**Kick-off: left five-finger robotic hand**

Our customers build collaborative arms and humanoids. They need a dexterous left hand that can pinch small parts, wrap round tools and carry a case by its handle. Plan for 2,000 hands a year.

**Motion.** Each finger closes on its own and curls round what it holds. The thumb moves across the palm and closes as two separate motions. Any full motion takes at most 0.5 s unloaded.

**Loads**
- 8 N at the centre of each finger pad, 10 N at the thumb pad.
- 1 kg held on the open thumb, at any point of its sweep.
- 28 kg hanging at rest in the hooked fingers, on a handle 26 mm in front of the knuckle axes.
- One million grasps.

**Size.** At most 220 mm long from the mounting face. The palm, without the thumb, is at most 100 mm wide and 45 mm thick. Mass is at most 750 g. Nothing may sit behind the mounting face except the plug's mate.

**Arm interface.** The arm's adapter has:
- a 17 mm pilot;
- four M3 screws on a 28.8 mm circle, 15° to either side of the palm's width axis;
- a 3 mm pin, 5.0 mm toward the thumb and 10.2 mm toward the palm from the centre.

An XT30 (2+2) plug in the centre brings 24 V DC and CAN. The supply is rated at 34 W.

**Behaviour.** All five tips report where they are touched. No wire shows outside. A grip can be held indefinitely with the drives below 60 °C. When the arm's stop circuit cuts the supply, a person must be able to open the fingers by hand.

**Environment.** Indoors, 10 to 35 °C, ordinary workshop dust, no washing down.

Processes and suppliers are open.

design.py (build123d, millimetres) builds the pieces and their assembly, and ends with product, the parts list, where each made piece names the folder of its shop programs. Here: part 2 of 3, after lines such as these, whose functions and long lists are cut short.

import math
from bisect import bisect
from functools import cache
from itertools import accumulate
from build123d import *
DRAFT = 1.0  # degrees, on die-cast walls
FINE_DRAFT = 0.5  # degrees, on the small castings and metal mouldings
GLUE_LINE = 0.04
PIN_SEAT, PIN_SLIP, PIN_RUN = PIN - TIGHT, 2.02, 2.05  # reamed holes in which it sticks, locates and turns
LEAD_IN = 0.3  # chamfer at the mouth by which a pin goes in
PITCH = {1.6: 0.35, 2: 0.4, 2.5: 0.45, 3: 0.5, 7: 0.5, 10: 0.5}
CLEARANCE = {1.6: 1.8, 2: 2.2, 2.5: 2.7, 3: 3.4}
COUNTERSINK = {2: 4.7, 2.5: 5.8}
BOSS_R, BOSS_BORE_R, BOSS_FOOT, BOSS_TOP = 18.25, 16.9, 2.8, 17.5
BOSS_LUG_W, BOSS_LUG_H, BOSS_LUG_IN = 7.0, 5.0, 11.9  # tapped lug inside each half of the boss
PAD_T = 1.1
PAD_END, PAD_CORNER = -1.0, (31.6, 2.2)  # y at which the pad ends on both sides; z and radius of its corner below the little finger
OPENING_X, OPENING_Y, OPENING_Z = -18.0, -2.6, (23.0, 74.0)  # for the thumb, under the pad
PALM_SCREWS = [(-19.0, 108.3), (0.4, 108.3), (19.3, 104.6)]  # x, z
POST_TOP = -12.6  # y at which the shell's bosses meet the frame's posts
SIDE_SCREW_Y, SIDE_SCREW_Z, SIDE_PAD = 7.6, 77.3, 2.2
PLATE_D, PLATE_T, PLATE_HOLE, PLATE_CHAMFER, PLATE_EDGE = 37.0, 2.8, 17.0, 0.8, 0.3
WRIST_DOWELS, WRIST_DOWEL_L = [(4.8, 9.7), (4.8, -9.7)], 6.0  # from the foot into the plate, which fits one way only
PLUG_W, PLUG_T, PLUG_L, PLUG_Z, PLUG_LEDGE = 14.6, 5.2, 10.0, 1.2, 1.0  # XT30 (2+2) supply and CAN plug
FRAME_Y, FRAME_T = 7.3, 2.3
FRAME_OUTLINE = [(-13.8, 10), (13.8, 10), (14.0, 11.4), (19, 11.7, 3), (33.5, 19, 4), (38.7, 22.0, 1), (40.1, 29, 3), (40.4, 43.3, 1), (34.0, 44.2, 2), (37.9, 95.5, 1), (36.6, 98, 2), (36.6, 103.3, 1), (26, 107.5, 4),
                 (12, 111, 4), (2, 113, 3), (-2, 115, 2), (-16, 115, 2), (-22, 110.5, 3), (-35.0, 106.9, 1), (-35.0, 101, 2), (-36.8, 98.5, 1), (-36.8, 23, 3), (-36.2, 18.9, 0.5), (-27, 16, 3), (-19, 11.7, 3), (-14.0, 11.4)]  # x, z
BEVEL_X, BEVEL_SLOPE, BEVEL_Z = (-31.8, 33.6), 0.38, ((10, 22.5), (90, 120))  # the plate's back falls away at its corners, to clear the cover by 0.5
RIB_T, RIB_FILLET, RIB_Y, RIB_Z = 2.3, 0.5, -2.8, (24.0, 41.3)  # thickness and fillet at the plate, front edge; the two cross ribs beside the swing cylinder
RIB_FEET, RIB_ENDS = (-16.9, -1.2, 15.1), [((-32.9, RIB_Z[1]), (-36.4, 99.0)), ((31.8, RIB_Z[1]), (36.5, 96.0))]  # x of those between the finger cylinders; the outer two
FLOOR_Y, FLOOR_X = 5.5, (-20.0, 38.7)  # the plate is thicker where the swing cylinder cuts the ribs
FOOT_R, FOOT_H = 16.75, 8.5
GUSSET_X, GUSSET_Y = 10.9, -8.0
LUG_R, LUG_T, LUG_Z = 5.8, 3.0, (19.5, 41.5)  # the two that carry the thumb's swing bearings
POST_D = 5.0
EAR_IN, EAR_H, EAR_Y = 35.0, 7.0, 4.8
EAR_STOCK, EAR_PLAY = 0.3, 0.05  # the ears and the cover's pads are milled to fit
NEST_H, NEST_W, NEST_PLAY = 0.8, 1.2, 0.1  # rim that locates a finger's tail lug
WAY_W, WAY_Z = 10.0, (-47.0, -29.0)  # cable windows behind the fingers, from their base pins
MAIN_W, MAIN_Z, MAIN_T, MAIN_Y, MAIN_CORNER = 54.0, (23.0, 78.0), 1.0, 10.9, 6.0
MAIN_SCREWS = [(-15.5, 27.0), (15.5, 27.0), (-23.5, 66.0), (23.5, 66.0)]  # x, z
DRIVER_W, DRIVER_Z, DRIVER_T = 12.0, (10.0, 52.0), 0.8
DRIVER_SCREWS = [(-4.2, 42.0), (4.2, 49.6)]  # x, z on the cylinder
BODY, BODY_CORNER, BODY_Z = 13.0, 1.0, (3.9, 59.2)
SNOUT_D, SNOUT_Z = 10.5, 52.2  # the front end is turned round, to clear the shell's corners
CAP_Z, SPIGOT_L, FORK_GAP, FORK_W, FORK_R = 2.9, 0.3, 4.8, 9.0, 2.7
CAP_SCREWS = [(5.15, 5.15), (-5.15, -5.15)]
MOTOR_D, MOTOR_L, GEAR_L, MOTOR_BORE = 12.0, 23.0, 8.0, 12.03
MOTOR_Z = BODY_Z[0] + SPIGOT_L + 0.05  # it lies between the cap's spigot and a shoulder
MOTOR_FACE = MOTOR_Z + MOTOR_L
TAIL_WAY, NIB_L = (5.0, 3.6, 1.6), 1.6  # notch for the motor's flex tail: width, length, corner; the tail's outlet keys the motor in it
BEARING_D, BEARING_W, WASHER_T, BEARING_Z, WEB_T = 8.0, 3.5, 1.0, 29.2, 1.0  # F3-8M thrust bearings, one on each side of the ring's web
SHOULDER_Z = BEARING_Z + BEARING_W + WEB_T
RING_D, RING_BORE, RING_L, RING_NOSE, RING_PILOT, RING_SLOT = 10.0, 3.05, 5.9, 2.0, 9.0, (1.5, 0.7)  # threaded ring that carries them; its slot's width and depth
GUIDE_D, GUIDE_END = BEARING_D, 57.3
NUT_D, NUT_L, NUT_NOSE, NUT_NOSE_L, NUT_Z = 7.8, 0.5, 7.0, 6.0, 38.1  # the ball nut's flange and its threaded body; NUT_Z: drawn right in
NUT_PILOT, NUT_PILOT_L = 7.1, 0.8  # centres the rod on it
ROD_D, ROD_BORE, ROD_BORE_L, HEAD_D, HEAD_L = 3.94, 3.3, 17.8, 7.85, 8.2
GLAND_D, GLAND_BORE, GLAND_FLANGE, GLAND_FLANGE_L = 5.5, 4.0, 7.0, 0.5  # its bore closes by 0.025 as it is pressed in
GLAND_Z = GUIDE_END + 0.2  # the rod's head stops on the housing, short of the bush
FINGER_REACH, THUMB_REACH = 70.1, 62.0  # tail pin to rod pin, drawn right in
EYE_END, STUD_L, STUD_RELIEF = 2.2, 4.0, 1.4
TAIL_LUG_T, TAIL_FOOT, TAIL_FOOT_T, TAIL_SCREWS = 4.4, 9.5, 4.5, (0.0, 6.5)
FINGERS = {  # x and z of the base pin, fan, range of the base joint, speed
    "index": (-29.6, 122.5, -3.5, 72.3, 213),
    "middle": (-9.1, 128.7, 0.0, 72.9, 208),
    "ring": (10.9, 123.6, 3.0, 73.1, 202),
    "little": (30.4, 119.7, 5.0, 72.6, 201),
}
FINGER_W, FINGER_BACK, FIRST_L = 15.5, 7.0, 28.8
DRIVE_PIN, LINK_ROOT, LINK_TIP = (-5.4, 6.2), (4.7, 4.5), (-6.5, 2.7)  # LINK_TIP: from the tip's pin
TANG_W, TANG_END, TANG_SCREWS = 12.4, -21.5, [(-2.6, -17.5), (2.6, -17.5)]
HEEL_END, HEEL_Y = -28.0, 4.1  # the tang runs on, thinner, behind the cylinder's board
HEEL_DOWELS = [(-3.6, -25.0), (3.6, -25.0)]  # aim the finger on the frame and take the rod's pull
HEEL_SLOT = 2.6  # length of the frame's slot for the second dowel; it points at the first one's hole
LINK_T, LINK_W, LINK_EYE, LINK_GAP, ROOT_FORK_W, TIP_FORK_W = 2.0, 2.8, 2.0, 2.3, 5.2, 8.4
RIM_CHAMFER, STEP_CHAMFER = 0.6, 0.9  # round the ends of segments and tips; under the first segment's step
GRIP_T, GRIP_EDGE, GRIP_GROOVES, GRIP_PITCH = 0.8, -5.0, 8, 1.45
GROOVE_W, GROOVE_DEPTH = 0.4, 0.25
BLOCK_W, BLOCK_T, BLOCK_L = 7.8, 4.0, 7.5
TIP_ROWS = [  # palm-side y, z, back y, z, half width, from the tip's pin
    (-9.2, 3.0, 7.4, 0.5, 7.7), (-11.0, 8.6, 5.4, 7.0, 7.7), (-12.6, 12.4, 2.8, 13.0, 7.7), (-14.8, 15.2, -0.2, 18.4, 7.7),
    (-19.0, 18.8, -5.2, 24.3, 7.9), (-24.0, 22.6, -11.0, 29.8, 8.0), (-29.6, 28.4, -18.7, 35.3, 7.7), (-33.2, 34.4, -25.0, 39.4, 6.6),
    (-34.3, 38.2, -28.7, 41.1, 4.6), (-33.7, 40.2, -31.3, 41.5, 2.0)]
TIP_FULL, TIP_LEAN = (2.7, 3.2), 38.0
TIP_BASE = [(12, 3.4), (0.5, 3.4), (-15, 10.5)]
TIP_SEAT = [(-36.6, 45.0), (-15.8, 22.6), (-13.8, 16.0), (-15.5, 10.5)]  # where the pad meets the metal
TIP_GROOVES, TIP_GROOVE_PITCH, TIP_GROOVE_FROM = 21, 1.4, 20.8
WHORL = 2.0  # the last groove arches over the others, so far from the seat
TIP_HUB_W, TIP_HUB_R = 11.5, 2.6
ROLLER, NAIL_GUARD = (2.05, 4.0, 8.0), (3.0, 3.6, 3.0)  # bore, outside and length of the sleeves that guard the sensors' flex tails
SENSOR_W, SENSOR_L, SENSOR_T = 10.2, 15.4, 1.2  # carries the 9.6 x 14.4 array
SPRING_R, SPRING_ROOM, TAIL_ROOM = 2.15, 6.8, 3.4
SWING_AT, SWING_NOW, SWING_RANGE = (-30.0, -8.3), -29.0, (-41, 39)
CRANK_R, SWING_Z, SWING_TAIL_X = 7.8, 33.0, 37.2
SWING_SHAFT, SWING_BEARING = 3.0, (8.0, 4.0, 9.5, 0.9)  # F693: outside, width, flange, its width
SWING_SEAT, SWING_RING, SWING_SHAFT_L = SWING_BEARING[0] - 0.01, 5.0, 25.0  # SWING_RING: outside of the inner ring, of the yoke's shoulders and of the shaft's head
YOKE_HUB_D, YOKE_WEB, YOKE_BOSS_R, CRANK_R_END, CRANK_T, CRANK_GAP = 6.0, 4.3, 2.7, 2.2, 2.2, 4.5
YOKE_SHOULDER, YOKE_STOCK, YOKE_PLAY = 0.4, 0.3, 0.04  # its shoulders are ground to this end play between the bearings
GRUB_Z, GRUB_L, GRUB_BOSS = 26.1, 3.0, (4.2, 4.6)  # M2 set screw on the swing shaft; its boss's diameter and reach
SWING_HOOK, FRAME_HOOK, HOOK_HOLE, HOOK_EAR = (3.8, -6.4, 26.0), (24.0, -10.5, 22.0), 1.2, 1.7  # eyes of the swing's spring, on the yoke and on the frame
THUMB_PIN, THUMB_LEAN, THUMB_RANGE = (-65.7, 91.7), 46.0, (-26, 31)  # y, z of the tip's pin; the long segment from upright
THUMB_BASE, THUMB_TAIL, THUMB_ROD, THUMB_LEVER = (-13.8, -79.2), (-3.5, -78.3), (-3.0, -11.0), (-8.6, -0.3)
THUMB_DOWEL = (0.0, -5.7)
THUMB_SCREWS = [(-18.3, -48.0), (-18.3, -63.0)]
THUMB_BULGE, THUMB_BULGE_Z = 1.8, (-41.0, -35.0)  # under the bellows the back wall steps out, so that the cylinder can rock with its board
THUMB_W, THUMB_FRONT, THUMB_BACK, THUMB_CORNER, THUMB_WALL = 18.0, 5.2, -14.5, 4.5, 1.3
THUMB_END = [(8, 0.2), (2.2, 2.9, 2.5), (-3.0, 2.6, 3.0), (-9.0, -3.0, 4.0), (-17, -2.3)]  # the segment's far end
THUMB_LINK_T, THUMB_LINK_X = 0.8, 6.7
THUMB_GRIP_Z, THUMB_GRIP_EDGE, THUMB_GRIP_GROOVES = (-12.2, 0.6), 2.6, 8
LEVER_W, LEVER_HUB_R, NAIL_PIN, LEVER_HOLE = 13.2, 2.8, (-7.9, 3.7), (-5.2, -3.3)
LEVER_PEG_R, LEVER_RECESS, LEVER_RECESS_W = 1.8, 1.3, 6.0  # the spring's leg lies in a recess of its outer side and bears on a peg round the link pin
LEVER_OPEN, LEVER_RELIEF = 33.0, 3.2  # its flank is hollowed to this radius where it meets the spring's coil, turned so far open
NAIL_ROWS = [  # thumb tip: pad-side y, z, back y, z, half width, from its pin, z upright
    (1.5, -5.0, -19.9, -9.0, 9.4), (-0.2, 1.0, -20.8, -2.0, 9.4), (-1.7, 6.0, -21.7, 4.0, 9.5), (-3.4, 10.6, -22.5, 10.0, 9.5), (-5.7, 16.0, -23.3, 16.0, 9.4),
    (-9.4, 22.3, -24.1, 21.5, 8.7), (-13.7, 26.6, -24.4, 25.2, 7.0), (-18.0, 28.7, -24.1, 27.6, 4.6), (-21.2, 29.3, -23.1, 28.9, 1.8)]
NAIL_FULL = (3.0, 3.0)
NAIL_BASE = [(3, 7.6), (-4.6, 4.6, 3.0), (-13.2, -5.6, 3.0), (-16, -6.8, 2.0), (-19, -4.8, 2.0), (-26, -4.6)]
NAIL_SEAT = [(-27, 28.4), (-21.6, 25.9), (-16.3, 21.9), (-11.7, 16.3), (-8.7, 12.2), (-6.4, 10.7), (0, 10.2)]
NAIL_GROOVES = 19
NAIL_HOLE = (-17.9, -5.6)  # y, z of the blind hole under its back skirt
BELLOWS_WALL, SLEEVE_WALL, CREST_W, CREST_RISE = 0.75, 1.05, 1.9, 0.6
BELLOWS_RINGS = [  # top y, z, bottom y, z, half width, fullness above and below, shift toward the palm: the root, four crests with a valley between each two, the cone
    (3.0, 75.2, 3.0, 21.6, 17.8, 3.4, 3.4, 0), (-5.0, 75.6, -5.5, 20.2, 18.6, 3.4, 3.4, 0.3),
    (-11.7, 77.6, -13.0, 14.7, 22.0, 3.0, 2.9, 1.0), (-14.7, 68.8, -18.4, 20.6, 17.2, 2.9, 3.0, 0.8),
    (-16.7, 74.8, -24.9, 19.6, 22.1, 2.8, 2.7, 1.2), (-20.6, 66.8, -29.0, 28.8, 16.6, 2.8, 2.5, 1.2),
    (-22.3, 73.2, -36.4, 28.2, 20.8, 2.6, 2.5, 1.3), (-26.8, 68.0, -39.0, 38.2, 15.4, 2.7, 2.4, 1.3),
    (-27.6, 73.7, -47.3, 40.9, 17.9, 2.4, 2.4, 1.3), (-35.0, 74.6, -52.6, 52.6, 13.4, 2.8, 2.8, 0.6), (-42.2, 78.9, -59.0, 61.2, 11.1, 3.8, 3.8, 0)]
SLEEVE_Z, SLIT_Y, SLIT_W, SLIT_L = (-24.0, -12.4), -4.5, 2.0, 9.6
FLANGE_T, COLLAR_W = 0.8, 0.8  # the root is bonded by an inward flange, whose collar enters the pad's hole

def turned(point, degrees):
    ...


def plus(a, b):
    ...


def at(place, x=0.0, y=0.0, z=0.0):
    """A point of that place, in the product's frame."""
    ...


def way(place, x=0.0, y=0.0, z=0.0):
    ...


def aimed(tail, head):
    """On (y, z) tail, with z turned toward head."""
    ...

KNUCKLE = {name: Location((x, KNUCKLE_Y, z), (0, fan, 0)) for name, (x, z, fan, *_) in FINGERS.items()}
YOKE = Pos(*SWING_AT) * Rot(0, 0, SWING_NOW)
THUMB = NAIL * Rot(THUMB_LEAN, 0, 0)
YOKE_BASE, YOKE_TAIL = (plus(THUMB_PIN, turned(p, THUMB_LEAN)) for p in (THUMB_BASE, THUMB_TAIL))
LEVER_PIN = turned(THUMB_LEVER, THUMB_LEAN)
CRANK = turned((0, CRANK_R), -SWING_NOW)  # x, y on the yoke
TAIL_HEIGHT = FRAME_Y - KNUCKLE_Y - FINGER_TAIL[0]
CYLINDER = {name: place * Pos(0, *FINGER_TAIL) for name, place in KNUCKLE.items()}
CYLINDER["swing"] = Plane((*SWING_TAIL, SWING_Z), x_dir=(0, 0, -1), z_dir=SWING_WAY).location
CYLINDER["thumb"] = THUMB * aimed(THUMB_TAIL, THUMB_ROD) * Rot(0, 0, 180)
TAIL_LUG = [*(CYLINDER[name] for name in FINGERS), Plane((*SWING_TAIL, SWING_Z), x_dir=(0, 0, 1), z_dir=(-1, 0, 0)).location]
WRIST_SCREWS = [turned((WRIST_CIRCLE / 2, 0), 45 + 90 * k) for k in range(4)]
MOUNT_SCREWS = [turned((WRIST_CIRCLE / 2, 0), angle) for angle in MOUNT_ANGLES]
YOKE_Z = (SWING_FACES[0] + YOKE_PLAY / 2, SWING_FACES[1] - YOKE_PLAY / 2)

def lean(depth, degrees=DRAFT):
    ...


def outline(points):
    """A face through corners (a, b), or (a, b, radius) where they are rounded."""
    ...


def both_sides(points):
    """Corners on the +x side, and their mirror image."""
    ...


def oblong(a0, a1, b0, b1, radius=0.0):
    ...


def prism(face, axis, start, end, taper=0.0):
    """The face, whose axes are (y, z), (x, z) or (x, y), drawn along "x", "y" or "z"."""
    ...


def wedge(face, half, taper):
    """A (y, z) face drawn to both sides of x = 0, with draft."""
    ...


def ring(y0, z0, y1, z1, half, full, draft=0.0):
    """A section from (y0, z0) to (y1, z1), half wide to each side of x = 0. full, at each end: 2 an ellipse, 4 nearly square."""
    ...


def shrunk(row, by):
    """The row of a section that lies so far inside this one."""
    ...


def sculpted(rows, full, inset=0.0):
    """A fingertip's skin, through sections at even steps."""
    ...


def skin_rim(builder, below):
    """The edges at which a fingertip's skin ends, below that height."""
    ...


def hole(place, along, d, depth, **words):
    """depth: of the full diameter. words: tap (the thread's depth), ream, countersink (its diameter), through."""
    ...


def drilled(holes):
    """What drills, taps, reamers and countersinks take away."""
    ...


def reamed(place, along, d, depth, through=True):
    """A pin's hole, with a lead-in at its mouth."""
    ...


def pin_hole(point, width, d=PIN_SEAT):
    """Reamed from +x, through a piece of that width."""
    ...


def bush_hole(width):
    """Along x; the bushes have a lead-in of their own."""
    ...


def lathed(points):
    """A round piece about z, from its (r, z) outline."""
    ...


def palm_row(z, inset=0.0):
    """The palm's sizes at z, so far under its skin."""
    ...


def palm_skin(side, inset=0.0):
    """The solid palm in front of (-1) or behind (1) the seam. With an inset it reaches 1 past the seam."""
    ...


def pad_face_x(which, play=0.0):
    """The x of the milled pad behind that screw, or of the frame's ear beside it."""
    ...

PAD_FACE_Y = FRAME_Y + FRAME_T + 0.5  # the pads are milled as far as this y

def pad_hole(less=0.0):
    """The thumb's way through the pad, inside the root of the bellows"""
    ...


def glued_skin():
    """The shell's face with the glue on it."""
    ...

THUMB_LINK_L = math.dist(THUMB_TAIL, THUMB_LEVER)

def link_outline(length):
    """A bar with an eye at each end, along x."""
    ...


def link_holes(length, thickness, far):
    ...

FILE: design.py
def tip_pad_side(back=0.0):
    """The (y, z) region on the pad's side of the fingertip's seat."""
    a, b, c, d = ((y - back, z - back / 2) for y, z in TIP_SEAT)
    return outline([a, (*b, 12.0), (*c, 3.0), d, (-45, d[1]), (-45, a[1])])


def sensor_place(seat, along):
    """On the straight seat between two (y, z) points, so far from the second; z points into the pad."""
    return aimed(seat[1], seat[0]) * Pos(0, 0, along) * Rot(90, 0, 0)


TIP_SENSOR = sensor_place(TIP_SEAT, 9.6)


def tip_pocket():
    """Cores the fingertip out from the pad's side, under the sensor"""
    room = prism(oblong(-4.0, 4.0, 17.4, 33.2, 2.0), "y", 2, -40, -DRAFT)
    return room & prism(outline([(-45, 10), (-1.4, 10), (-2.4, 18), (-7.0, 23.8, 12.0), (-13, 29), (-21.5, 34.5), (-45, 40)]), "x", -9, 9)


def tip_slot():
    """Narrow for the link, wide behind it for the spring; it runs on up into the pocket, for the sensor's flex tail."""
    def slot(width, side):
        return prism(outline(both_sides([(width / 2 + 0.1, -4), (width / 2 - 0.1, 19)])), "y", -12, 5) & prism(outline(side), "x", -9, 9)
    back = [(3.6, -4), (3.2, 8)]
    return slot(LINK_GAP, [(-11.5, -4), *back, (-1.6, 18.6), (-7.0, 18.6), (-7.4, 6.6), (-11.4, 6.2)]).fuse(
        slot(SPRING_ROOM, [(-2.7, -4), *back, (-0.4, 14), (-2.6, 14)]), slot(TAIL_ROOM, [(-4.4, 7.4), (-4.6, -4), *back, (-1.6, 18.6), (-4.2, 18.6)]))


@cache
def cast_fingertip():
    y, z = LINK_TIP
    with BuildPart() as tip:
        add(sculpted(TIP_ROWS, TIP_FULL))
        add(wedge(outline([*TIP_BASE, (-15, -5), (12, -5)]), 10, -DRAFT), mode=Mode.SUBTRACT)
        chamfer(skin_rim(tip, TIP_BASE[-1][1]), RIM_CHAMFER)
        add(wedge(tip_pad_side(), 10, -DRAFT), mode=Mode.SUBTRACT)
        fork = outline([(TIP_HUB_R, 6), (y - 0.6, 9), (y + 0.3, z + 2.5, 0.8), (y - 3.95, z + 0.5, LINK_EYE + 0.1), (y + 3.0, -TIP_HUB_R, 2.0), (TIP_HUB_R, -TIP_HUB_R, TIP_HUB_R)])
        add(wedge(fork, TIP_FORK_W / 2, DRAFT))
        hub = outline([(TIP_HUB_R - 0.2, 5), (-2.6, 6), (-TIP_HUB_R, -TIP_HUB_R + 0.2, 2.4), (TIP_HUB_R - 0.2, -TIP_HUB_R + 0.2, 2.4)])
        add(wedge(hub, TIP_HUB_W / 2, DRAFT))
        add([tip_slot(), tip_pocket()], mode=Mode.SUBTRACT)
    return tip.part


def fingertip_holes():
    return [bush_hole(TIP_HUB_W), pin_hole(LINK_TIP, TIP_FORK_W)]


def make_fingertip():
    with BuildPart() as tip:
        add(cast_fingertip())
        add(drilled(fingertip_holes()), mode=Mode.SUBTRACT)
    return tip.part


def sensor_room():
    return prism(oblong(-SENSOR_W / 2 - 0.05, SENSOR_W / 2 + 0.05, -SENSOR_L / 2 - 0.05, SENSOR_L / 2 + 0.05, 3.0), "z", -2, SENSOR_T)


def ribbing(rows, full, side, tilt, levels):
    """Grooves in a pad, in planes square to an axis that leans by tilt; they stop short of its edge."""
    slabs = [Rot(tilt, 0, 0) * prism(oblong(-15, 15, -30, 30), "z", z, z + GROOVE_W) for z in levels]
    field = prism(side, "x", -12, 12).cut(sculpted(rows, full, GROOVE_DEPTH))
    return [piece for slab in slabs for piece in (slab & field).solids()]


@cache
def make_tip_pad():
    with BuildPart() as pad:
        add(sculpted(TIP_ROWS, TIP_FULL))
        add(wedge(tip_pad_side(GLUE_LINE), 10, -DRAFT), mode=Mode.INTERSECT)
        levels = [TIP_GROOVE_FROM + k * TIP_GROOVE_PITCH for k in range(TIP_GROOVES)]
        add(ribbing(TIP_ROWS, TIP_FULL, tip_pad_side(0.9), TIP_LEAN, levels), mode=Mode.SUBTRACT)
        arch = TIP_SENSOR * prism(oblong(-15, 15, -40, 40), "z", WHORL, WHORL + GROOVE_W) & Rot(TIP_LEAN, 0, 0) * prism(oblong(-15, 15, -30, 30), "z", levels[-1] + 2 * GROOVE_W, 70)
        add(arch.cut(sculpted(TIP_ROWS, TIP_FULL, GROOVE_DEPTH)), mode=Mode.SUBTRACT)
        add(TIP_SENSOR * sensor_room(), mode=Mode.SUBTRACT)
    return pad.part


# ---------------------------------------------------------------- thumb

@cache
def cast_yoke():
    """Hub on the swing shaft, a web to the thumb's two root pins, the swing cylinder's crank and the spring's ear"""
    (by, bz), (ty, tz), r = YOKE_BASE, YOKE_TAIL, YOKE_BOSS_R
    (low, high), hub, seat = YOKE_Z, YOKE_HUB_D / 2, SWING_RING / 2
    with BuildPart() as yoke:
        add(lathed([(0, low - YOKE_STOCK), (seat, low - YOKE_STOCK), (seat, low + YOKE_SHOULDER), (hub, low + YOKE_SHOULDER),
                    (hub, high - YOKE_SHOULDER), (seat, high - YOKE_SHOULDER), (seat, high + YOKE_STOCK), (0, high + YOKE_STOCK)]))
        with BuildSketch(Plane.YZ):
            add(outline([(0, low + 0.9), (0, tz + r), (ty - r, tz + r, r), (ty - r, tz - 1.5, 2.0), (ty - 1.7, tz - 4.4, 2.0), (by, bz + 2), (by, bz - 2), (by + 7, low + 0.9, 4.0)]))
        extrude(amount=YOKE_WEB / 2, both=True)
        with BuildSketch(Plane.YZ), Locations(YOKE_BASE):
            Circle(r)
        extrude(amount=YOKE_BOSS_W / 2, both=True, taper=FINE_DRAFT)
        for z in (SWING_Z - CRANK_GAP / 2 - CRANK_T, SWING_Z + CRANK_GAP / 2):
            with BuildSketch(Plane.XY.offset(z)):
                SlotCenterPoint((CRANK[0] / 2, CRANK[1] / 2), CRANK, 2 * CRANK_R_END)
            extrude(amount=CRANK_T)
        with BuildSketch(Plane.YZ), Locations((0, GRUB_Z)):
            Circle(GRUB_BOSS[0] / 2)
        extrude(amount=-GRUB_BOSS[1])
        x, y, z = SWING_HOOK
        with BuildSketch(Plane.XY.offset(z - HOOK_EAR / 2)):
            add(outline([(0, y - HOOK_EAR), (x + HOOK_EAR, y - HOOK_EAR, HOOK_EAR - 0.1), (x + HOOK_EAR, y + HOOK_EAR, HOOK_EAR - 0.1), (0, y + HOOK_EAR)]))
        extrude(amount=HOOK_EAR)
    return yoke.part


YOKE_BOSS_W = THUMB_W - 2 * THUMB_WALL - 0.5


def yoke_holes():
    crank, wall = CRANK_GAP + 2 * CRANK_T, GRUB_BOSS[1] - SWING_SHAFT / 2 + 0.5
    return [reamed((0, 0, YOKE_Z[0]), (0, 0, 1), SWING_SHAFT, YOKE_Z[1] - YOKE_Z[0]), reamed((*CRANK, SWING_Z + crank / 2), (0, 0, -1), PIN_SEAT, crank),
            hole((*SWING_HOOK[:2], SWING_HOOK[2] - HOOK_EAR / 2), (0, 0, 1), HOOK_HOLE, HOOK_EAR, through=True),
            hole((-GRUB_BOSS[1], 0, GRUB_Z), (1, 0, 0), 2, wall, tap=wall, through=True),
            pin_hole(YOKE_BASE, YOKE_BOSS_W, PIN_RUN), pin_hole(YOKE_TAIL, YOKE_WEB, PIN_RUN)]


def make_yoke():
    with BuildPart() as yoke:
        add(cast_yoke())
        split(bisect_by=Plane.XY.offset(YOKE_Z[0]), keep=Keep.TOP)
        split(bisect_by=Plane.XY.offset(YOKE_Z[1]), keep=Keep.BOTTOM)
        add(drilled(yoke_holes()), mode=Mode.SUBTRACT)
    return yoke.part


def thumb_section(grow=0.0, back=THUMB_BACK):
    """The long segment's section, with draft from the seam between its halves."""
    w, r = THUMB_W / 2 + grow, THUMB_CORNER + grow
    right = [(w, back - grow + lean(w), r), (w, THUMB_FRONT + grow - lean(w), r - 1.5)]
    return outline([(0, back - grow), *right, (0, THUMB_FRONT + grow), *((-x, y, c) for x, y, c in reversed(right))])


def thumb_tube(grow, low, high):
    """The long segment between two heights, so far outside its skin."""
    deep, plain = thumb_section(grow, THUMB_BACK - THUMB_BULGE), thumb_section(grow)
    ramp = Solid.make_loft([Pos(0, 0, z) * face.outer_wire() for z, face in zip(THUMB_BULGE_Z, (deep, plain))], ruled=True)
    return prism(deep, "z", low, THUMB_BULGE_Z[0]).fuse(ramp, prism(plain, "z", THUMB_BULGE_Z[1], high))


def thumb_end():
    return wedge(outline([*THUMB_END, (-17, 10), (8, 10)]), 12, -DRAFT)


THUMB_HEEL = [(THUMB_FRONT + 1, -57.0), (1.5, -62.0), (-0.9, THUMB_TAIL[1] - 2.4, 2.0), (THUMB_BASE[0] - 2.9, THUMB_BASE[1] - 3.1, 2.8)]  # the cheeks at the yoke
THUMB_TUBE_END = -66.0


@cache
def cast_thumb_half(side):
    """The long segment's half on the +x (1) or -x (-1) side."""
    w, back = THUMB_W / 2, THUMB_BACK - THUMB_BULGE
    with BuildPart() as half:
        add(thumb_tube(0, THUMB_TUBE_END, 4))
        add(thumb_end(), mode=Mode.SUBTRACT)
        skin = thumb_section().outer_wire()
        chamfer([edge for edge in half.edges() if edge.center().Z > -5 and skin.distance_to((edge.center().X, edge.center().Y, 0)) < 0.01], RIM_CHAMFER)
        for screw in THUMB_SCREWS:
            with BuildSketch(Plane.YZ):
                add(outline([(back + 4, screw[1] - 3.3), (back + 4, screw[1] + 3.3), (screw[0] - 2.3, screw[1] + 2.0, 2.0), (screw[0] - 2.3, screw[1] - 2.0, 2.0)]))
            extrude(amount=4.0, taper=2 * DRAFT)
        add(thumb_tube(-THUMB_WALL, THUMB_TUBE_END - 1, 5), mode=Mode.SUBTRACT)
        add(wedge(outline([THUMB_HEEL[0], THUMB_HEEL[1], (0.6, THUMB_TUBE_END - 1), (8, THUMB_TUBE_END - 1)]), 12, -DRAFT), mode=Mode.SUBTRACT)
        add(prism(outline([(1.4, -62.0), *THUMB_HEEL[2:4], (THUMB_BASE[0] - 2.9, -73, 3.0), (back + THUMB_CORNER, THUMB_TUBE_END, 3.0), (back + THUMB_CORNER, -62)]), "x", w - THUMB_WALL, w))
        with BuildSketch(Plane.YZ.offset(ROD_D / 2 + 0.15)), Locations(THUMB_ROD):  # boss for the rod's pin
            Circle(1.85)
        extrude(amount=w - THUMB_WALL / 2 - ROD_D / 2, taper=-DRAFT)
        split(bisect_by=Plane.YZ, keep=Keep.TOP)
        if side < 0:
            mirror(about=Plane.YZ, mode=Mode.REPLACE)
    return half.part


def thumb_half_holes(side):
    """The +x half is tapped, the other takes the screws' heads."""
    w = THUMB_W / 2
    pins = [reamed((side * w, *point), (-side, 0, 0), PIN_SEAT, THUMB_WALL + 0.6) for point in ((0, 0), THUMB_DOWEL, THUMB_BASE)]
    screws = [hole((side * 4.0, *point), (-side, 0, 0), 2 if side > 0 else CLEARANCE[2], 4.0, through=True, **({"tap": 4.0} if side > 0 else {})) for point in THUMB_SCREWS]
    return [*pins, *screws, reamed((side * (ROD_D / 2 + 0.15), *THUMB_ROD), (side, 0, 0), PIN_SEAT, 5.3, through=False)]


def thumb_half(side):
    with BuildPart() as half:
        add(cast_thumb_half(side))
        add(drilled(thumb_half_holes(side)), mode=Mode.SUBTRACT)
    return half.part


def make_thumb_inner_half():
    return thumb_half(1)


def make_thumb_outer_half():
    return thumb_half(-1)


@cache
def make_thumb_segment_pad():
    low, high = THUMB_GRIP_Z
    with BuildPart() as pad:
        add(prism(thumb_section(GRIP_T), "z", low, high))
        add([prism(thumb_section(GLUE_LINE), "z", low - 1, high + 1), prism(oblong(-12, 12, -20, THUMB_GRIP_EDGE), "z", low - 1, high + 1)], mode=Mode.SUBTRACT)
        floor = prism(thumb_section(GRIP_T - GROOVE_DEPTH), "z", low, high)
        levels = [low + 1.0 + k * GRIP_PITCH for k in range(THUMB_GRIP_GROOVES)]
        add([prism(oblong(-12, 12, THUMB_GRIP_EDGE + 0.9, 10), "z", z, z + GROOVE_W).cut(floor) for z in levels], mode=Mode.SUBTRACT)
    return pad.part


def make_thumb_link():
    bar = link_outline(THUMB_LINK_L)
    with BuildPart() as link:
        extrude(bar, amount=THUMB_LINK_T)
        add(drilled(link_holes(THUMB_LINK_L, THUMB_LINK_T, PIN_SEAT)), mode=Mode.SUBTRACT)
    return link.part


SOCKET_TILT, SOCKET_Y, SOCKET_DEPTH = 22.0, (-13.5, -2.6), 11.0  # the thumb tip's socket: its lean, back and front, depth from the pin


def lever_outline():
    """The thumb tip's lever: hub, a hollow for the spring's coil, the links' lobe, and the tang that the tip is pinned on."""
    r = LEVER_HUB_R
    tang = [(*turned(p[:2], SOCKET_TILT), p[2]) for p in ((SOCKET_Y[1] + 0.02, 3.6, 1.6), (SOCKET_Y[1] - 0.04, SOCKET_DEPTH - 0.3, 1.0), (SOCKET_Y[1] - 6.0, SOCKET_DEPTH - 0.3, 1.0), (SOCKET_Y[1] - 6.2, 0.5, 3.0))]
    aim = math.degrees(math.atan2(LEVER_PIN[1], LEVER_PIN[0]))
    reach = math.hypot(*LEVER_PIN)
    arm = [(*turned(p, aim), c) for p, c in (((reach + 2.1, -2.1), 2.05), ((reach + 2.1, 2.1), 2.05), ((-r, r), r), ((-r, -r), r))]
    relief = Pos(*turned(THUMB_DOWEL, THUMB_LEAN - LEVER_OPEN)) * Face(Wire.make_circle(LEVER_RELIEF))
    return outline([*tang, *arm]).cut(relief).face()


def lever_holes():
    return [pin_hole((0, 0), LEVER_W, PIN_RUN), pin_hole(LEVER_PIN, LEVER_W, PIN_RUN), pin_hole(NAIL_PIN, LEVER_W), hole((LEVER_W / 2, *LEVER_HOLE), (-1, 0, 0), 1.2, 2.5)]


def lever_recess():
    """A cutter's track round the peg and on across the hub"""
    with BuildSketch() as track:
        with Locations(LEVER_PIN):
            Circle(LEVER_PEG_R + LEVER_RECESS_W)
        SlotCenterPoint((0, 0), (-LEVER_PIN[0] / 4, -LEVER_PIN[1] / 4), LEVER_RECESS_W)
        with Locations(LEVER_PIN):
            Circle(LEVER_PEG_R, mode=Mode.SUBTRACT)
    return track.face()


def make_thumb_lever():
    recess = prism(lever_recess(), "x", -LEVER_W / 2, LEVER_RECESS - LEVER_W / 2)
    with BuildPart() as lever:
        with BuildSketch(Plane.YZ):
            add(lever_outline())
        extrude(amount=LEVER_W / 2, both=True)
        add([recess, *drilled(lever_holes())], mode=Mode.SUBTRACT)
    return lever.part


def nail_pad_side(back=0.0):
    """The (y, z) region on the pad's side of the thumb tip's seat."""
    seat = [(y + back * 0.7, z + back * 0.7) for y, z in NAIL_SEAT]
    return outline([seat[0], *((*p, r) for p, r in zip(seat[1:-1], (20.0, 20.0, 20.0, 3.0, 3.0))), seat[-1], (seat[-1][0], 36), (seat[0][0], 36)])


NAIL_SENSOR, SENSOR_LEAD = Pos(0, -14.8, 18.2) * Rot(-47, 0, 0), 1.5  # its lead leaves so far from its middle


def nail_socket():
    w = LEVER_W / 2 + 0.15
    room = prism(oblong(-w, w, *SOCKET_Y, 0.2), "z", SOCKET_DEPTH, -12, -FINE_DRAFT)
    notch = prism(oblong(-4.5, 4.5, SOCKET_Y[1] - 2, 6), "z", 7.4, -12, -FINE_DRAFT)
    core = prism(oblong(-5.4, 5.4, SOCKET_Y[0] + 0.5, SOCKET_Y[0] + 5.0, 1.5), "z", 2 * SOCKET_DEPTH, SOCKET_DEPTH - 0.5, -2 * DRAFT)
    return Rot(SOCKET_TILT, 0, 0) * room.fuse(notch, core)


def nail_pocket():
    """The sensor's flat bed, its walls laid back for a slide square to the socket"""
    return NAIL_SENSOR * prism(oblong(-SENSOR_W / 2 - 0.1, SENSOR_W / 2 + 0.1, -SENSOR_L / 2 - 0.1, SENSOR_L / 2 + 0.1, 3.0), "z", 0, 40, -23)

@cache
def cast_thumb_tip():
    with BuildPart() as tip:
        add(sculpted(NAIL_ROWS, NAIL_FULL))
        add(wedge(outline([*NAIL_BASE, (-26, -14), (3, -14)]), 12, -DRAFT), mode=Mode.SUBTRACT)
        chamfer(skin_rim(tip, NAIL_SEAT[-1][1]), RIM_CHAMFER)
        add(wedge(nail_pad_side(), 12, -DRAFT), mode=Mode.SUBTRACT)
        add([nail_socket(), nail_pocket()], mode=Mode.SUBTRACT)
    return tip.part


def thumb_tip_holes():
    return [pin_hole(NAIL_PIN, 2 * NAIL_ROWS[0][4]), hole((0, *NAIL_HOLE), (0, 0, 1), 2.5, 3.0), hole(at(NAIL_SENSOR, 0, SENSOR_LEAD), way(NAIL_SENSOR, 0, 0, -1), NAIL_GUARD[1] + 0.1, 3.4, through=True)]


def make_thumb_tip():
    with BuildPart() as tip:
        add(cast_thumb_tip())
        add(drilled(thumb_tip_holes()), mode=Mode.SUBTRACT)
    return tip.part


def nail_plug():
    """The part of the pad that presses on the sensor"""
    return NAIL_SENSOR * prism(oblong(-SENSOR_W / 2, SENSOR_W / 2, -SENSOR_L / 2, SENSOR_L / 2, 3.0), "z", SENSOR_T, 12)


@cache
def make_thumb_pad():
    with BuildPart() as pad:
        add(sculpted(NAIL_ROWS, NAIL_FULL))
        add(wedge(nail_pad_side(GLUE_LINE), 12, -DRAFT).fuse(nail_plug()), mode=Mode.INTERSECT)
        levels = [13.0 + k * TIP_GROOVE_PITCH for k in range(NAIL_GROOVES)]
        add(ribbing(NAIL_ROWS, NAIL_FULL, nail_pad_side(0.8), 35.0, levels), mode=Mode.SUBTRACT)
        add(NAIL_SENSOR * sensor_room(), mode=Mode.SUBTRACT)
    return pad.part


def sleeve_ring(z, grow):
    """A section of the bellows' sleeve, on the long segment."""
    ends = [plus(THUMB_PIN, turned((y, z), THUMB_LEAN)) for y in (THUMB_FRONT + grow, THUMB_BACK - grow)]
    return (*ends[0], *ends[1], THUMB_W / 2 + grow, 5.2, 5.2, 0)


def crest_foot(row, side):
    """The ring at which a rounded crest begins (-1) or ends (1)."""
    y0, z0, y1, z1, *rest = shrunk(row, CREST_RISE)
    ahead = turned((0, side * CREST_W / 2), math.degrees(math.atan2(z0 - z1, y0 - y1)))
    return (*plus((y0, z0), ahead), *plus((y1, z1), ahead), *rest)


def fold(start, middle, end, inset):
    """Rings on a parabola through these three, so far under the skin, square to it."""
    rows = []
    for t in (-1, -0.7, -0.3, 0, 0.3, 0.7, 1):
        row = [m + (b - a) * t / 2 + ((a + b) / 2 - m) * t * t for a, m, b in zip(start, middle, end)]
        rate = [(b - a) / 2 + (a + b - 2 * m) * t for a, m, b in zip(start, middle, end)]
        top, bottom = (plus(row[k:k + 2], turned((0, s * inset), math.degrees(math.atan2(rate[k + 1], rate[k])))) for k, s in ((0, 1), (2, -1)))
        onward = abs(turned(plus(rate[:2], rate[2:4]), -math.degrees(math.atan2(row[1] - row[3], row[0] - row[2])))[1]) / 2
        rows.append((*top, *bottom, row[4] - inset * onward / math.hypot(onward, rate[4]), *row[5:]))
    return rows


def bellows_rows(inset=0.0):
    """Root, crests, valleys, cone and sleeve, each as the rings of a loft. The deep valleys on top pay out the 60 mm that the open thumb asks."""
    rings, crests = BELLOWS_RINGS, BELLOWS_RINGS[2:-1:2]
    starts, ends = [rings[0], *(crest_foot(row, 1) for row in crests)], [*(crest_foot(row, -1) for row in crests), rings[-1]]
    folds = [fold(*three, inset) for three in zip(starts, rings[1::2], ends)]
    beads = [[before[-1], *([] if inset else [crest]), after[0]] for before, crest, after in zip(folds, crests, folds[1:])]
    sleeve_ = [sleeve_ring(z, -0.3 if inset else SLEEVE_WALL) for z in (SLEEVE_Z[0] + inset, SLEEVE_Z[1] - inset)]
    after = [*beads, [folds[-1][-1], sleeve_[0]]]
    return [*(loft for rows, bead in zip(folds, after) for loft in (*(rows[k:k + 3] for k in range(0, len(rows) - 1, 2)), bead)), sleeve_]


@cache
def bellows_skin(inset=0.0):
    wires = [[Pos(row[7], 0, 0) * ring(*row[:5], row[5:7]) for row in rows] for rows in bellows_rows(inset)]
    sides = [face for rings in wires for face in Solid.make_loft(rings).faces() if face.geom_type != GeomType.PLANE]
    return Solid(Shell([Face(wires[0][0]), *sides, Face(wires[-1][-1])])).fix()


SLEEVE = YOKE.inverse() * THUMB


def bellows_bore():
    return SLEEVE * prism(thumb_section(GLUE_LINE), "z", SLEEVE_Z[0] - 3, SLEEVE_Z[1] + 2)


def bellows_flange():
    """What lies close on the palm round the thumb's way, and beside it on the outer side"""
    layer = palm_skin(-1, -PAD_T - FLANGE_T).cut(pad_hole(COLLAR_W))
    return YOKE.inverse() * layer.fuse(prism(oblong(-60, palm_row(OPENING_Z[0])[1] + 0.5, OPENING_Y + 0.2, 10), "z", 0, 100))


@cache
def make_bellows():
    """In the yoke's frame, as moulded."""
    palm = [palm_skin(-1, -PAD_T - GLUE_LINE).cut(pad_hole(GLUE_LINE)), glued_skin(), prism(oblong(-60, 10, PAD_END, 30), "z", 0, 100)]
    with BuildPart() as bellows:
        add(bellows_skin())
        add(bellows_skin(BELLOWS_WALL).cut(bellows_flange()), mode=Mode.SUBTRACT)
        add(bellows_bore(), mode=Mode.SUBTRACT)
        for part in palm:
            add(YOKE.inverse() * part, mode=Mode.SUBTRACT)
        slit = oblong(SLIT_Y - SLIT_W / 2, SLIT_Y + SLIT_W / 2, SLEEVE_Z[1] - SLIT_L, 0, SLIT_W / 2 - 0.01)
        add(SLEEVE * prism(slit, "x", -14, 14), mode=Mode.SUBTRACT)
    return bellows.part


# ---------------------------------------------------------------- frame and boards

def ear_plan(which):
    """An ear for the cover's side screw, as cast: 1 on the thumb's side, 2 on the other."""
    s, top, face = 2 * which - 3, FRAME_Y + FRAME_T + 0.2, pad_face_x(which, EAR_PLAY - EAR_STOCK)
    return outline([(s * (EAR_IN - 1.5), EAR_Y), (face + s * 0.1, EAR_Y), (face, top), (s * (EAR_IN - 1.3), top)])


def frame_windows():
    """Cable ways behind the fingers, above the plug and behind the thumb."""
    ways = [oblong(x - WAY_W / 2, x + WAY_W / 2, z + WAY_Z[0], z + WAY_Z[1], 3.5) for x, z in ((at(place, 0, 0, sum(WAY_Z) / 2)[0], place.position.Z) for place in KNUCKLE.values())]
    return [*ways, oblong(-9.5, 9.5, 15.5, 21.8, 2.5), oblong(-32, -22, 26.2, 33.2, 3.0)]


def rib(start, end, front=RIB_Y, bare=0):
    """On the plate's palm side, between two (x, z), with a fillet at its root, except on the side that lies along the plate's edge."""
    run, w = Vector(end[0] - start[0], 0, end[1] - start[1]), RIB_T / 2
    side = [(w + RIB_FILLET + 0.05, FRAME_Y + 0.3), (w + RIB_FILLET + 0.05, FRAME_Y), (w, FRAME_Y, RIB_FILLET), (w - lean(FRAME_Y - front, 1.5 * DRAFT), front)]
    right, left = ([(w, FRAME_Y + 0.3), side[-1]] if bare == s else side for s in (1, -1))
    place = Plane((start[0], 0, start[1]), x_dir=Vector(0, 1, 0).cross(run), z_dir=run)
    ends = outline([(FRAME_Y + 0.4, -0.5), (FRAME_Y + 0.4, run.length + 0.5), (front - 0.1, run.length + 0.2), (front - 0.1, -0.2)])
    return place * (prism(outline([*right, *both_sides(left)[len(left):]]), "z", -1, run.length + 1) & prism(ends, "x", -3, 3))


def frame_ribs():
    """They take the cylinders' pull, which runs 12 in front of the plate, and carry the hand's load round the swing cylinder to the foot."""
    (low, high), right = RIB_Z, FLOOR_X[1] - 0.3
    inner = [rib((x, high), post, RIB_Y + 1) for x, post in zip(RIB_FEET, PALM_SCREWS)]
    outer = [rib(*line, RIB_Y + 1, s) for line, s in zip(RIB_ENDS, (-1, 1))]
    across = [((SWING_AT[0], low), (right, low)), ((SWING_AT[0] - 4.5, high), (right, high))]
    seat = [(x, SWING_Z + s * (TAIL_LUG_T / 2 + 0.2)) for x, s in ((FLOOR_X[1], -1), (SWING_TAIL_X - TAIL_FOOT - 0.4, -1), (SWING_TAIL_X - TAIL_FOOT - 0.4, 1), (FLOOR_X[1], 1))]
    floor = prism(outline([(FLOOR_X[0], low), (FLOOR_X[1], low), *seat, (FLOOR_X[1], high), (FLOOR_X[0], high)]), "y", FRAME_Y + 0.2, FLOOR_Y, 10 * DRAFT)
    return [*inner, *outer, *(rib(*line) for line in across), floor]


def swing_lug(z, taper):
    """One of the two lugs for the thumb's swing bearings, widening toward the plate."""
    x, y = SWING_AT
    spread = lean(FRAME_Y - y + LUG_R)
    plan = outline([(x - LUG_R - spread, FRAME_Y + 0.5), (x - LUG_R, y - LUG_R, LUG_R - 0.1), (x + LUG_R, y - LUG_R, LUG_R - 0.1), (x + LUG_R + spread, FRAME_Y + 0.5)])
    side = outline([(y - LUG_R - 1, z - taper[0]), (FRAME_Y + 1, z - taper[0] - spread), (FRAME_Y + 1, z + LUG_T + taper[1] + spread), (y - LUG_R - 1, z + LUG_T + taper[1])])
    return prism(plan, "z", z - 2, z + LUG_T + 2) & prism(side, "x", x - 9, x + 9)


def foot_crown():
    """All that lies under the foot's top, which falls away from the plate."""
    top = BOSS_FOOT + FOOT_H
    return prism(outline([(-40, -10), (40, -10), (40, top - lean(40 - FRAME_Y)), (FRAME_Y, top), (-40, top - lean(40 + FRAME_Y))]), "x", -40, 40)


def frame_foot():
    """Sits in the wrist boss, between the lugs of the shell and the cover."""
    with BuildPart() as foot:
        with BuildSketch(Plane.XY.offset(BOSS_FOOT)):
            Circle(FOOT_R)
            for s in (1, -1):
                add(outline(both_sides([(BOSS_LUG_W / 2 + 0.3, s * (BOSS_LUG_IN - 0.3), 1.0), (BOSS_LUG_W / 2 + 0.6, s * 19)])), mode=Mode.SUBTRACT)
        extrude(amount=FOOT_H + 1)
        add(foot_crown(), mode=Mode.INTERSECT)
    return foot.part


def gusset(side):
    """Braces the lower cross rib on the foot."""
    x, low = side * GUSSET_X, BOSS_FOOT + FOOT_H - 1
    plan = outline([(x + s * (RIB_T / 2 + 0.3 - lean(FRAME_Y - y, 1.5 * DRAFT)), y) for s, y in ((1, GUSSET_Y), (1, FRAME_Y + 0.5), (-1, FRAME_Y + 0.5), (-1, GUSSET_Y))])
    return prism(plan, "z", low, RIB_Z[0]) & prism(outline([(GUSSET_Y, low), (FRAME_Y + 0.5, low), (FRAME_Y + 0.5, RIB_Z[0]), (RIB_Y + 0.2, RIB_Z[0])]), "x", -20, 20)


def lug_nest():
    """The rim round a finger's tail lug, from the tail pin."""
    def plan(by):
        return oblong(-TAIL_LUG_T / 2 - by, TAIL_LUG_T / 2 + by, -FORK_R - by, TAIL_FOOT + by, 0.3)
    rim = prism(plan(NEST_PLAY + NEST_W), "y", TAIL_HEIGHT + 0.2, TAIL_HEIGHT - NEST_H, 5 * DRAFT)
    return rim.cut(prism(plan(NEST_PLAY), "y", TAIL_HEIGHT, TAIL_HEIGHT - 2 * NEST_H, -2 * DRAFT))


def hook_flats():
    """Thin the end of the spring's post to an ear like the yoke's, so that the hook passes through its eye."""
    (x, y, z), half = FRAME_HOOK, HOOK_EAR / 2
    draft = lean(2 * HOOK_EAR, 2 * DRAFT)
    side = [(y - 2 * HOOK_EAR, half - draft, 0), (y + HOOK_EAR, half + draft / 2, RIB_FILLET), (y + HOOK_EAR, 2 * HOOK_EAR, 0), (y - 2 * HOOK_EAR, 2 * HOOK_EAR, 0)]
    return [prism(outline([(a, z + s * b, r) for a, b, r in side]), "x", x - 2 * HOOK_EAR, x + 2 * HOOK_EAR) for s in (1, -1)]


def plug_saddle():
    """Bridges the gussets; the plug stops against its ledges."""
    return prism(oblong(-GUSSET_X, GUSSET_X, BOSS_FOOT + FOOT_H - 1, PLUG_Z + PLUG_L + PLUG_LEDGE + 0.3), "y", FRAME_Y + 0.2, -PLUG_T / 2 - 1.6, DRAFT)


LUG_STOCK, LUG_FACE_Y = 0.3, SWING_AT[1] + 5.2  # the lugs' inner faces are milled as far as this y


@cache
def cast_frame():
    back = FRAME_Y + FRAME_T
    with BuildPart() as frame:
        with BuildSketch(Plane.XZ.offset(-FRAME_Y)):
            add(outline(FRAME_OUTLINE))
        extrude(amount=-FRAME_T, taper=2 * DRAFT)
        add([prism(way_, "y", FRAME_Y - 0.01, back + 0.01, -2 * DRAFT) for way_ in frame_windows()], mode=Mode.SUBTRACT)
        add([frame_foot(), gusset(1), gusset(-1), plug_saddle(), *frame_ribs(), *(CYLINDER[name] * lug_nest() for name in FINGERS)])
        add(plug_pocket(), mode=Mode.SUBTRACT)
        for x, s in zip(BEVEL_X, (-1, 1)):
            bevel = outline([(x + s * out, back - fall * BEVEL_SLOPE) for out, fall in ((-1, -1), (6, 6), (6, -1))])
            add([prism(bevel, "z", *span) for span in BEVEL_Z], mode=Mode.SUBTRACT)
        add([swing_lug(LUG_Z[0], (0, LUG_STOCK)), swing_lug(LUG_Z[1], (LUG_STOCK, 0))])
        with BuildSketch(Plane.XZ.offset(-POST_TOP)), Locations(*PALM_SCREWS):
            Circle(POST_D / 2)
        extrude(amount=POST_TOP - FRAME_Y - 0.3, taper=-DRAFT)
        x, y, z = FRAME_HOOK
        with BuildSketch(Plane.XZ.offset(HOOK_EAR - y)), Locations((x, z)):  # post for the swing's spring
            Circle(HOOK_EAR)
        extrude(amount=y - HOOK_EAR - FRAME_Y - 0.3, taper=-2 * DRAFT)
        add(hook_flats(), mode=Mode.SUBTRACT)
        with BuildSketch(Plane.XZ.offset(-MAIN_Y)), Locations(*MAIN_SCREWS):
            Circle(2.2)
        extrude(amount=MAIN_Y - back + 0.2, taper=-3 * DRAFT)
        for which in (1, 2):
            add(prism(ear_plan(which), "z", SIDE_SCREW_Z - EAR_H / 2, SIDE_SCREW_Z + EAR_H / 2))
    return frame.part


def plug_pocket():
    w, t, top = PLUG_W / 2 + 0.05, PLUG_T / 2 + 0.05, PLUG_Z + PLUG_L
    wires = prism(oblong(PLUG_LEDGE - w, w - PLUG_LEDGE, PLUG_LEDGE - t, t - PLUG_LEDGE, 1.0), "z", top + 2, top - 0.1, -DRAFT)
    return prism(oblong(-w, w, -t, t, 1.0), "z", top, BOSS_FOOT - 0.01, -FINE_DRAFT).fuse(wires)


BRACKET_DOWELS = [place * Pos(x, HEEL_Y, z) * Rot(-90, 0, 0) for place in KNUCKLE.values() for x, z in HEEL_DOWELS]
DOWEL_MOUTHS = [place * Pos(0, 0, FINGER_BACK - HEEL_Y) for place in BRACKET_DOWELS]
DOWEL_HOLES, DOWEL_SLOTS = DOWEL_MOUTHS[::2], DOWEL_MOUTHS[1::2]  # a hole places each bracket, a slot aims it
BRACKET_SCREWS = [place * Pos(x, FINGER_BACK + FRAME_T, z) * Rot(-90, 0, 0) for place in KNUCKLE.values() for x, z in TANG_SCREWS]
TAIL_LUG_SCREWS = [place * Pos(0, TAIL_HEIGHT + FRAME_T, z) * Rot(-90, 0, 0) for place in TAIL_LUG for z in TAIL_SCREWS]


def frame_holes():
    sunk = [hole(at(place), (0, -1, 0), CLEARANCE[2], FRAME_T, countersink=COUNTERSINK[2], through=True) for place in (*BRACKET_SCREWS, *TAIL_LUG_SCREWS)]
    return [*sunk,
            *(hole((x, y, BOSS_FOOT), (0, 0, 1), d, FOOT_H + 2.2, tap=FOOT_H + 1.2) for d, spots in ((2.5, WRIST_SCREWS), (3, MOUNT_SCREWS)) for x, y in spots),
            *(reamed((x, y, BOSS_FOOT), (0, 0, 1), PIN_SEAT, WRIST_DOWEL_L - PLATE_T + 1.2, through=False) for x, y in WRIST_DOWELS),
            hole((*FRAME_HOOK[:2], FRAME_HOOK[2] + HOOK_EAR / 2), (0, 0, -1), HOOK_HOLE, HOOK_EAR, through=True),
            *(hole((x, POST_TOP, z), (0, 1, 0), 2.5, 7.5, tap=6.2) for x, z in PALM_SCREWS),
            *(hole((x, MAIN_Y, z), (0, -1, 0), 2, MAIN_Y - FLOOR_Y, tap=MAIN_Y - FLOOR_Y, through=True) for x, z in MAIN_SCREWS),
            *(hole((pad_face_x(which, EAR_PLAY), SIDE_SCREW_Y, SIDE_SCREW_Z), (-s, 0, 0), 2, 5.4, tap=4.6) for which, s in ((1, -1), (2, 1))),
            hole((*SWING_AT, LUG_Z[0] - 0.3), (0, 0, 1), SWING_SEAT, LUG_Z[1] + LUG_T - LUG_Z[0] + 0.6, ream=True, through=True)]


def make_frame():
    with BuildPart() as frame:
        add(cast_frame())
        with BuildSketch(Plane.XY.offset(LUG_Z[0] + LUG_T)):
            add(oblong(SWING_AT[0] - 8, SWING_AT[0] + 8, -20, LUG_FACE_Y))
        extrude(amount=LUG_Z[1] - LUG_Z[0] - LUG_T, mode=Mode.SUBTRACT)
        with BuildSketch(Plane.XY.offset(SIDE_SCREW_Z)):
            for which in (1, 2):
                add(oblong(pad_face_x(which, EAR_PLAY), pad_face_x(which, -2), 0, PAD_FACE_Y))
        extrude(amount=EAR_H, both=True, mode=Mode.SUBTRACT)
        add(drilled([*frame_holes(), *(reamed(at(place), (0, 1, 0), PIN_SLIP, FRAME_T) for place in DOWEL_HOLES)]), mode=Mode.SUBTRACT)
        with BuildSketch(*DOWEL_SLOTS):
            SlotOverall(HEEL_SLOT, PIN_SLIP)
        extrude(amount=FRAME_T, mode=Mode.SUBTRACT)
        with BuildSketch(*DOWEL_SLOTS):  # their lead-ins
            SlotOverall(HEEL_SLOT + 2 * LEAD_IN, PIN_SLIP + 2 * LEAD_IN)
        extrude(amount=LEAD_IN, taper=45, mode=Mode.SUBTRACT)
    return frame.part


MAIN_BOARD = Plane((0, MAIN_Y, 0), x_dir=(-1, 0, 0), z_dir=(0, 1, 0)).location  # its x is the product's -x, its y the product's z
MAIN_OUTLINE = both_sides([(MAIN_W / 2 - MAIN_CORNER, MAIN_Z[0]), (MAIN_W / 2, MAIN_Z[0] + 2 * MAIN_CORNER), (MAIN_W / 2, MAIN_Z[1])])
DRIVER_BOARD = Plane((0, BODY / 2, 0), x_dir=(-1, 0, 0), z_dir=(0, 1, 0)).location
DRIVER_OUTLINE = both_sides([(DRIVER_W / 2, DRIVER_Z[0]), (DRIVER_W / 2, DRIVER_Z[1])])


def bare_board(corners, thickness, screws, d):
    with BuildPart() as board:
        with BuildSketch():
            add(outline(corners))
            with Locations(*((-x, z) for x, z in screws)):
                Circle(CLEARANCE[d] / 2, mode=Mode.SUBTRACT)
        extrude(amount=thickness)
    return board.part


def make_main_board():
    return bare_board(MAIN_OUTLINE, MAIN_T, MAIN_SCREWS, 2)


def make_driver_board():
    return bare_board(DRIVER_OUTLINE, DRIVER_T, DRIVER_SCREWS, 1.6)


# ---------------------------------------------------------------- cylinder

RING_CORE, RING_TAP = RING_D - PITCH[RING_D], SHOULDER_Z - 1.7  # tap drill, and the thread's end
HOUSING_BORE = [(MOTOR_BORE / 2 + 0.15, BODY_Z[0]), (MOTOR_BORE / 2, BODY_Z[0] + 0.15), (MOTOR_BORE / 2, MOTOR_FACE), (RING_CORE / 2, MOTOR_FACE), (RING_CORE / 2, RING_TAP + 0.8),
                (RING_PILOT / 2, RING_TAP + 1.05), (RING_PILOT / 2, SHOULDER_Z), (GUIDE_D / 2, SHOULDER_Z), (GUIDE_D / 2, GUIDE_END), (GLAND_D / 2, GUIDE_END), (GLAND_D / 2, BODY_Z[1])]
SNOUT = [(SNOUT_D / 2 - 0.5, BODY_Z[1]), (SNOUT_D / 2, BODY_Z[1] - 0.5), (SNOUT_D / 2, SNOUT_Z)]
LEAD_Z = MOTOR_Z + NIB_L  # where the motor's flex tail leaves


def housing_holes():
    return [*(hole((x, y, BODY_Z[0]), (0, 0, 1), 1.6, 5.4, tap=4.6) for x, y in CAP_SCREWS),
            *(hole((x, BODY / 2, z), (0, -1, 0), 1.6, 3.3, tap=2.75) for x, z in DRIVER_SCREWS)]


def make_cylinder_housing():
    with BuildPart() as housing:
        with BuildSketch(Plane.XY.offset(BODY_Z[0])):
            RectangleRounded(BODY, BODY, BODY_CORNER)
        extrude(amount=SNOUT_Z - BODY_Z[0])
        add(lathed([(0, BODY_Z[1]), *SNOUT, (0, SNOUT_Z)]))
        add(lathed([(0, BODY_Z[0]), *HOUSING_BORE, (0, BODY_Z[1])]), mode=Mode.SUBTRACT)
        with BuildSketch(Plane.XY.offset(MOTOR_FACE)):
            Circle(RING_D / 2)
        extrude(amount=RING_TAP - MOTOR_FACE, mode=Mode.SUBTRACT)
        with BuildSketch(Plane.XZ), Locations((0, BODY_Z[0])):
            RectangleRounded(TAIL_WAY[0], 2 * TAIL_WAY[1], TAIL_WAY[2])
        extrude(amount=-BODY, mode=Mode.SUBTRACT)
        add(drilled(housing_holes()), mode=Mode.SUBTRACT)
    return housing.part


@cache
def moulded_tail_cap():
    with BuildPart() as cap:
        with BuildSketch(Plane.XY.offset(BODY_Z[0])):
            RectangleRounded(BODY, BODY, BODY_CORNER)
        extrude(amount=CAP_Z - BODY_Z[0], taper=FINE_DRAFT)
        with BuildSketch(Plane.XY.offset(BODY_Z[0])):
            Circle(MOTOR_D / 2 - 0.05)
            Circle(MOTOR_D / 2 - 1.2, mode=Mode.SUBTRACT)
        extrude(amount=SPIGOT_L)
        side = outline(both_sides([(FORK_R + 0.1, CAP_Z), (FORK_R, -FORK_R, FORK_R - 0.1)]))
        for s in (1, -1):
            add(prism(oblong(s * FORK_GAP / 2, s * FORK_W / 2, -4, 4), "z", CAP_Z, -FORK_R - 0.2, FINE_DRAFT) & prism(side, "x", -6, 6))
        with BuildSketch(Plane.XY.offset(CAP_Z)), Locations(*CAP_SCREWS):
            Circle(CLEARANCE[1.6] / 2)
        extrude(amount=BODY_Z[0] - CAP_Z, mode=Mode.SUBTRACT)
    return cap.part


def tail_cap_holes():
    return [pin_hole((0, 0), FORK_W)]


def make_tail_cap():
    with BuildPart() as cap:
        add(moulded_tail_cap())
        add(drilled(tail_cap_holes()), mode=Mode.SUBTRACT)
    return cap.part


@cache
def pressed_tail_lug():
    """Stands on the frame and carries a cylinder's tail pin."""
    h, r = TAIL_HEIGHT, FORK_R
    with BuildPart() as lug:
        with BuildSketch(Plane.YZ):
            add(outline([(-r, -r, r - 0.1), (h, -r, 0.3), (h, TAIL_FOOT, 0.3), (h - TAIL_FOOT_T, TAIL_FOOT, 1.0), (h - TAIL_FOOT_T, r - 0.6, 0.6), (-r, r, r - 0.2)]))
        extrude(amount=TAIL_LUG_T / 2, both=True)
    return lug.part


def tail_lug_holes():
    return [pin_hole((0, 0), TAIL_LUG_T, PIN_RUN), hole((0, TAIL_HEIGHT, TAIL_SCREWS[0]), (0, -1, 0), 2, 5.6, tap=4.6),
            hole((0, TAIL_HEIGHT, TAIL_SCREWS[1]), (0, -1, 0), 2, TAIL_FOOT_T, tap=TAIL_FOOT_T, through=True)]


def make_tail_lug():
    with BuildPart() as lug:
        add(pressed_tail_lug())
        add(drilled(tail_lug_holes()), mode=Mode.SUBTRACT)
    return lug.part


RING_OUTLINE = [(RING_PILOT / 2 - 0.2, RING_L), (RING_PILOT / 2 - 0.01, RING_L - 0.2), (RING_PILOT / 2 - 0.01, RING_L - RING_NOSE), (RING_D / 2 - 0.3, RING_L - RING_NOSE),
                (RING_D / 2, RING_L - RING_NOSE - 0.3), (RING_D / 2, 0)]
RING_POCKET = [(BEARING_D / 2 + 0.2, 0), (BEARING_D / 2, 0.2), (BEARING_D / 2, RING_L - WEB_T), (RING_BORE / 2, RING_L - WEB_T)]


def make_bearing_ring():
    """M10 x 0.5, tight against the housing's shoulder. Its web guides the screw and takes the thrust both ways, so that none reaches the motor."""
    with BuildPart() as ring_:
        add(lathed([*RING_POCKET, (RING_BORE / 2, RING_L), *RING_OUTLINE]))
        with BuildSketch():
            Rectangle(RING_D + 1, RING_SLOT[0])
        extrude(amount=RING_SLOT[1], mode=Mode.SUBTRACT)
    return ring_.part


GLAND_L, GLAND_FIT = BODY_Z[1] - GLAND_Z, 0.04
GLAND_OUTLINE = [(GLAND_BORE / 2, 0), (GLAND_D / 2 - 0.15, 0), ((GLAND_D + GLAND_FIT) / 2, 0.3), ((GLAND_D + GLAND_FIT) / 2, GLAND_L), (GLAND_FLANGE / 2, GLAND_L),
                 (GLAND_FLANGE / 2, GLAND_L + GLAND_FLANGE_L), (GLAND_BORE / 2, GLAND_L + GLAND_FLANGE_L)]


def make_rod_bush():
    return lathed(GLAND_OUTLINE)


HEAD_Z = NUT_Z + NUT_L
NOSE_CORE, NOSE_TAP, NOSE_DEPTH = NUT_NOSE - PITCH[NUT_NOSE], NUT_NOSE_L + 0.75, NUT_NOSE_L + 1.55
ROD_INSIDE = [(NUT_PILOT / 2, 0), (NUT_PILOT / 2, NUT_PILOT_L + 0.2), (NUT_NOSE / 2, NUT_PILOT_L + 0.2), (NUT_NOSE / 2, NOSE_TAP), (NOSE_CORE / 2, NOSE_TAP), (NOSE_CORE / 2, NOSE_DEPTH),
              (ROD_BORE / 2, NOSE_DEPTH), (ROD_BORE / 2, ROD_BORE_L), (0, ROD_BORE_L + 0.3 * ROD_BORE)]
ROD_HEAD = [(ROD_D / 2, HEAD_L), (HEAD_D / 2 - 0.2, HEAD_L), (HEAD_D / 2, HEAD_L - 0.2), (HEAD_D / 2, 0)]
FINGER_ROD_L, THUMB_ROD_L = FINGER_REACH - BLOCK_L - HEAD_Z, THUMB_REACH + EYE_END - HEAD_Z

FINGER_ROD_END = [(0, FINGER_ROD_L + STUD_L), (0.95, FINGER_ROD_L + STUD_L), (1.25, FINGER_ROD_L + STUD_L - 0.3), (1.25, FINGER_ROD_L + STUD_RELIEF), (0.95, FINGER_ROD_L + STUD_RELIEF),
                  (0.95, FINGER_ROD_L), (ROD_D / 2 - 0.2, FINGER_ROD_L), (ROD_D / 2, FINGER_ROD_L - 0.2)]
THUMB_ROD_END = [(0, THUMB_ROD_L), (ROD_D / 2 - 0.5, THUMB_ROD_L), (ROD_D / 2, THUMB_ROD_L - 0.5)]


def make_finger_rod():
    """Hollow for the ball screw; its head screws on the nut, its M2.5 stud into the block."""
    return lathed([*ROD_INSIDE, *FINGER_ROD_END, *ROD_HEAD])


def thumb_rod_holes():
    return [pin_hole((0, THUMB_ROD_L - EYE_END), ROD_D, PIN_RUN)]
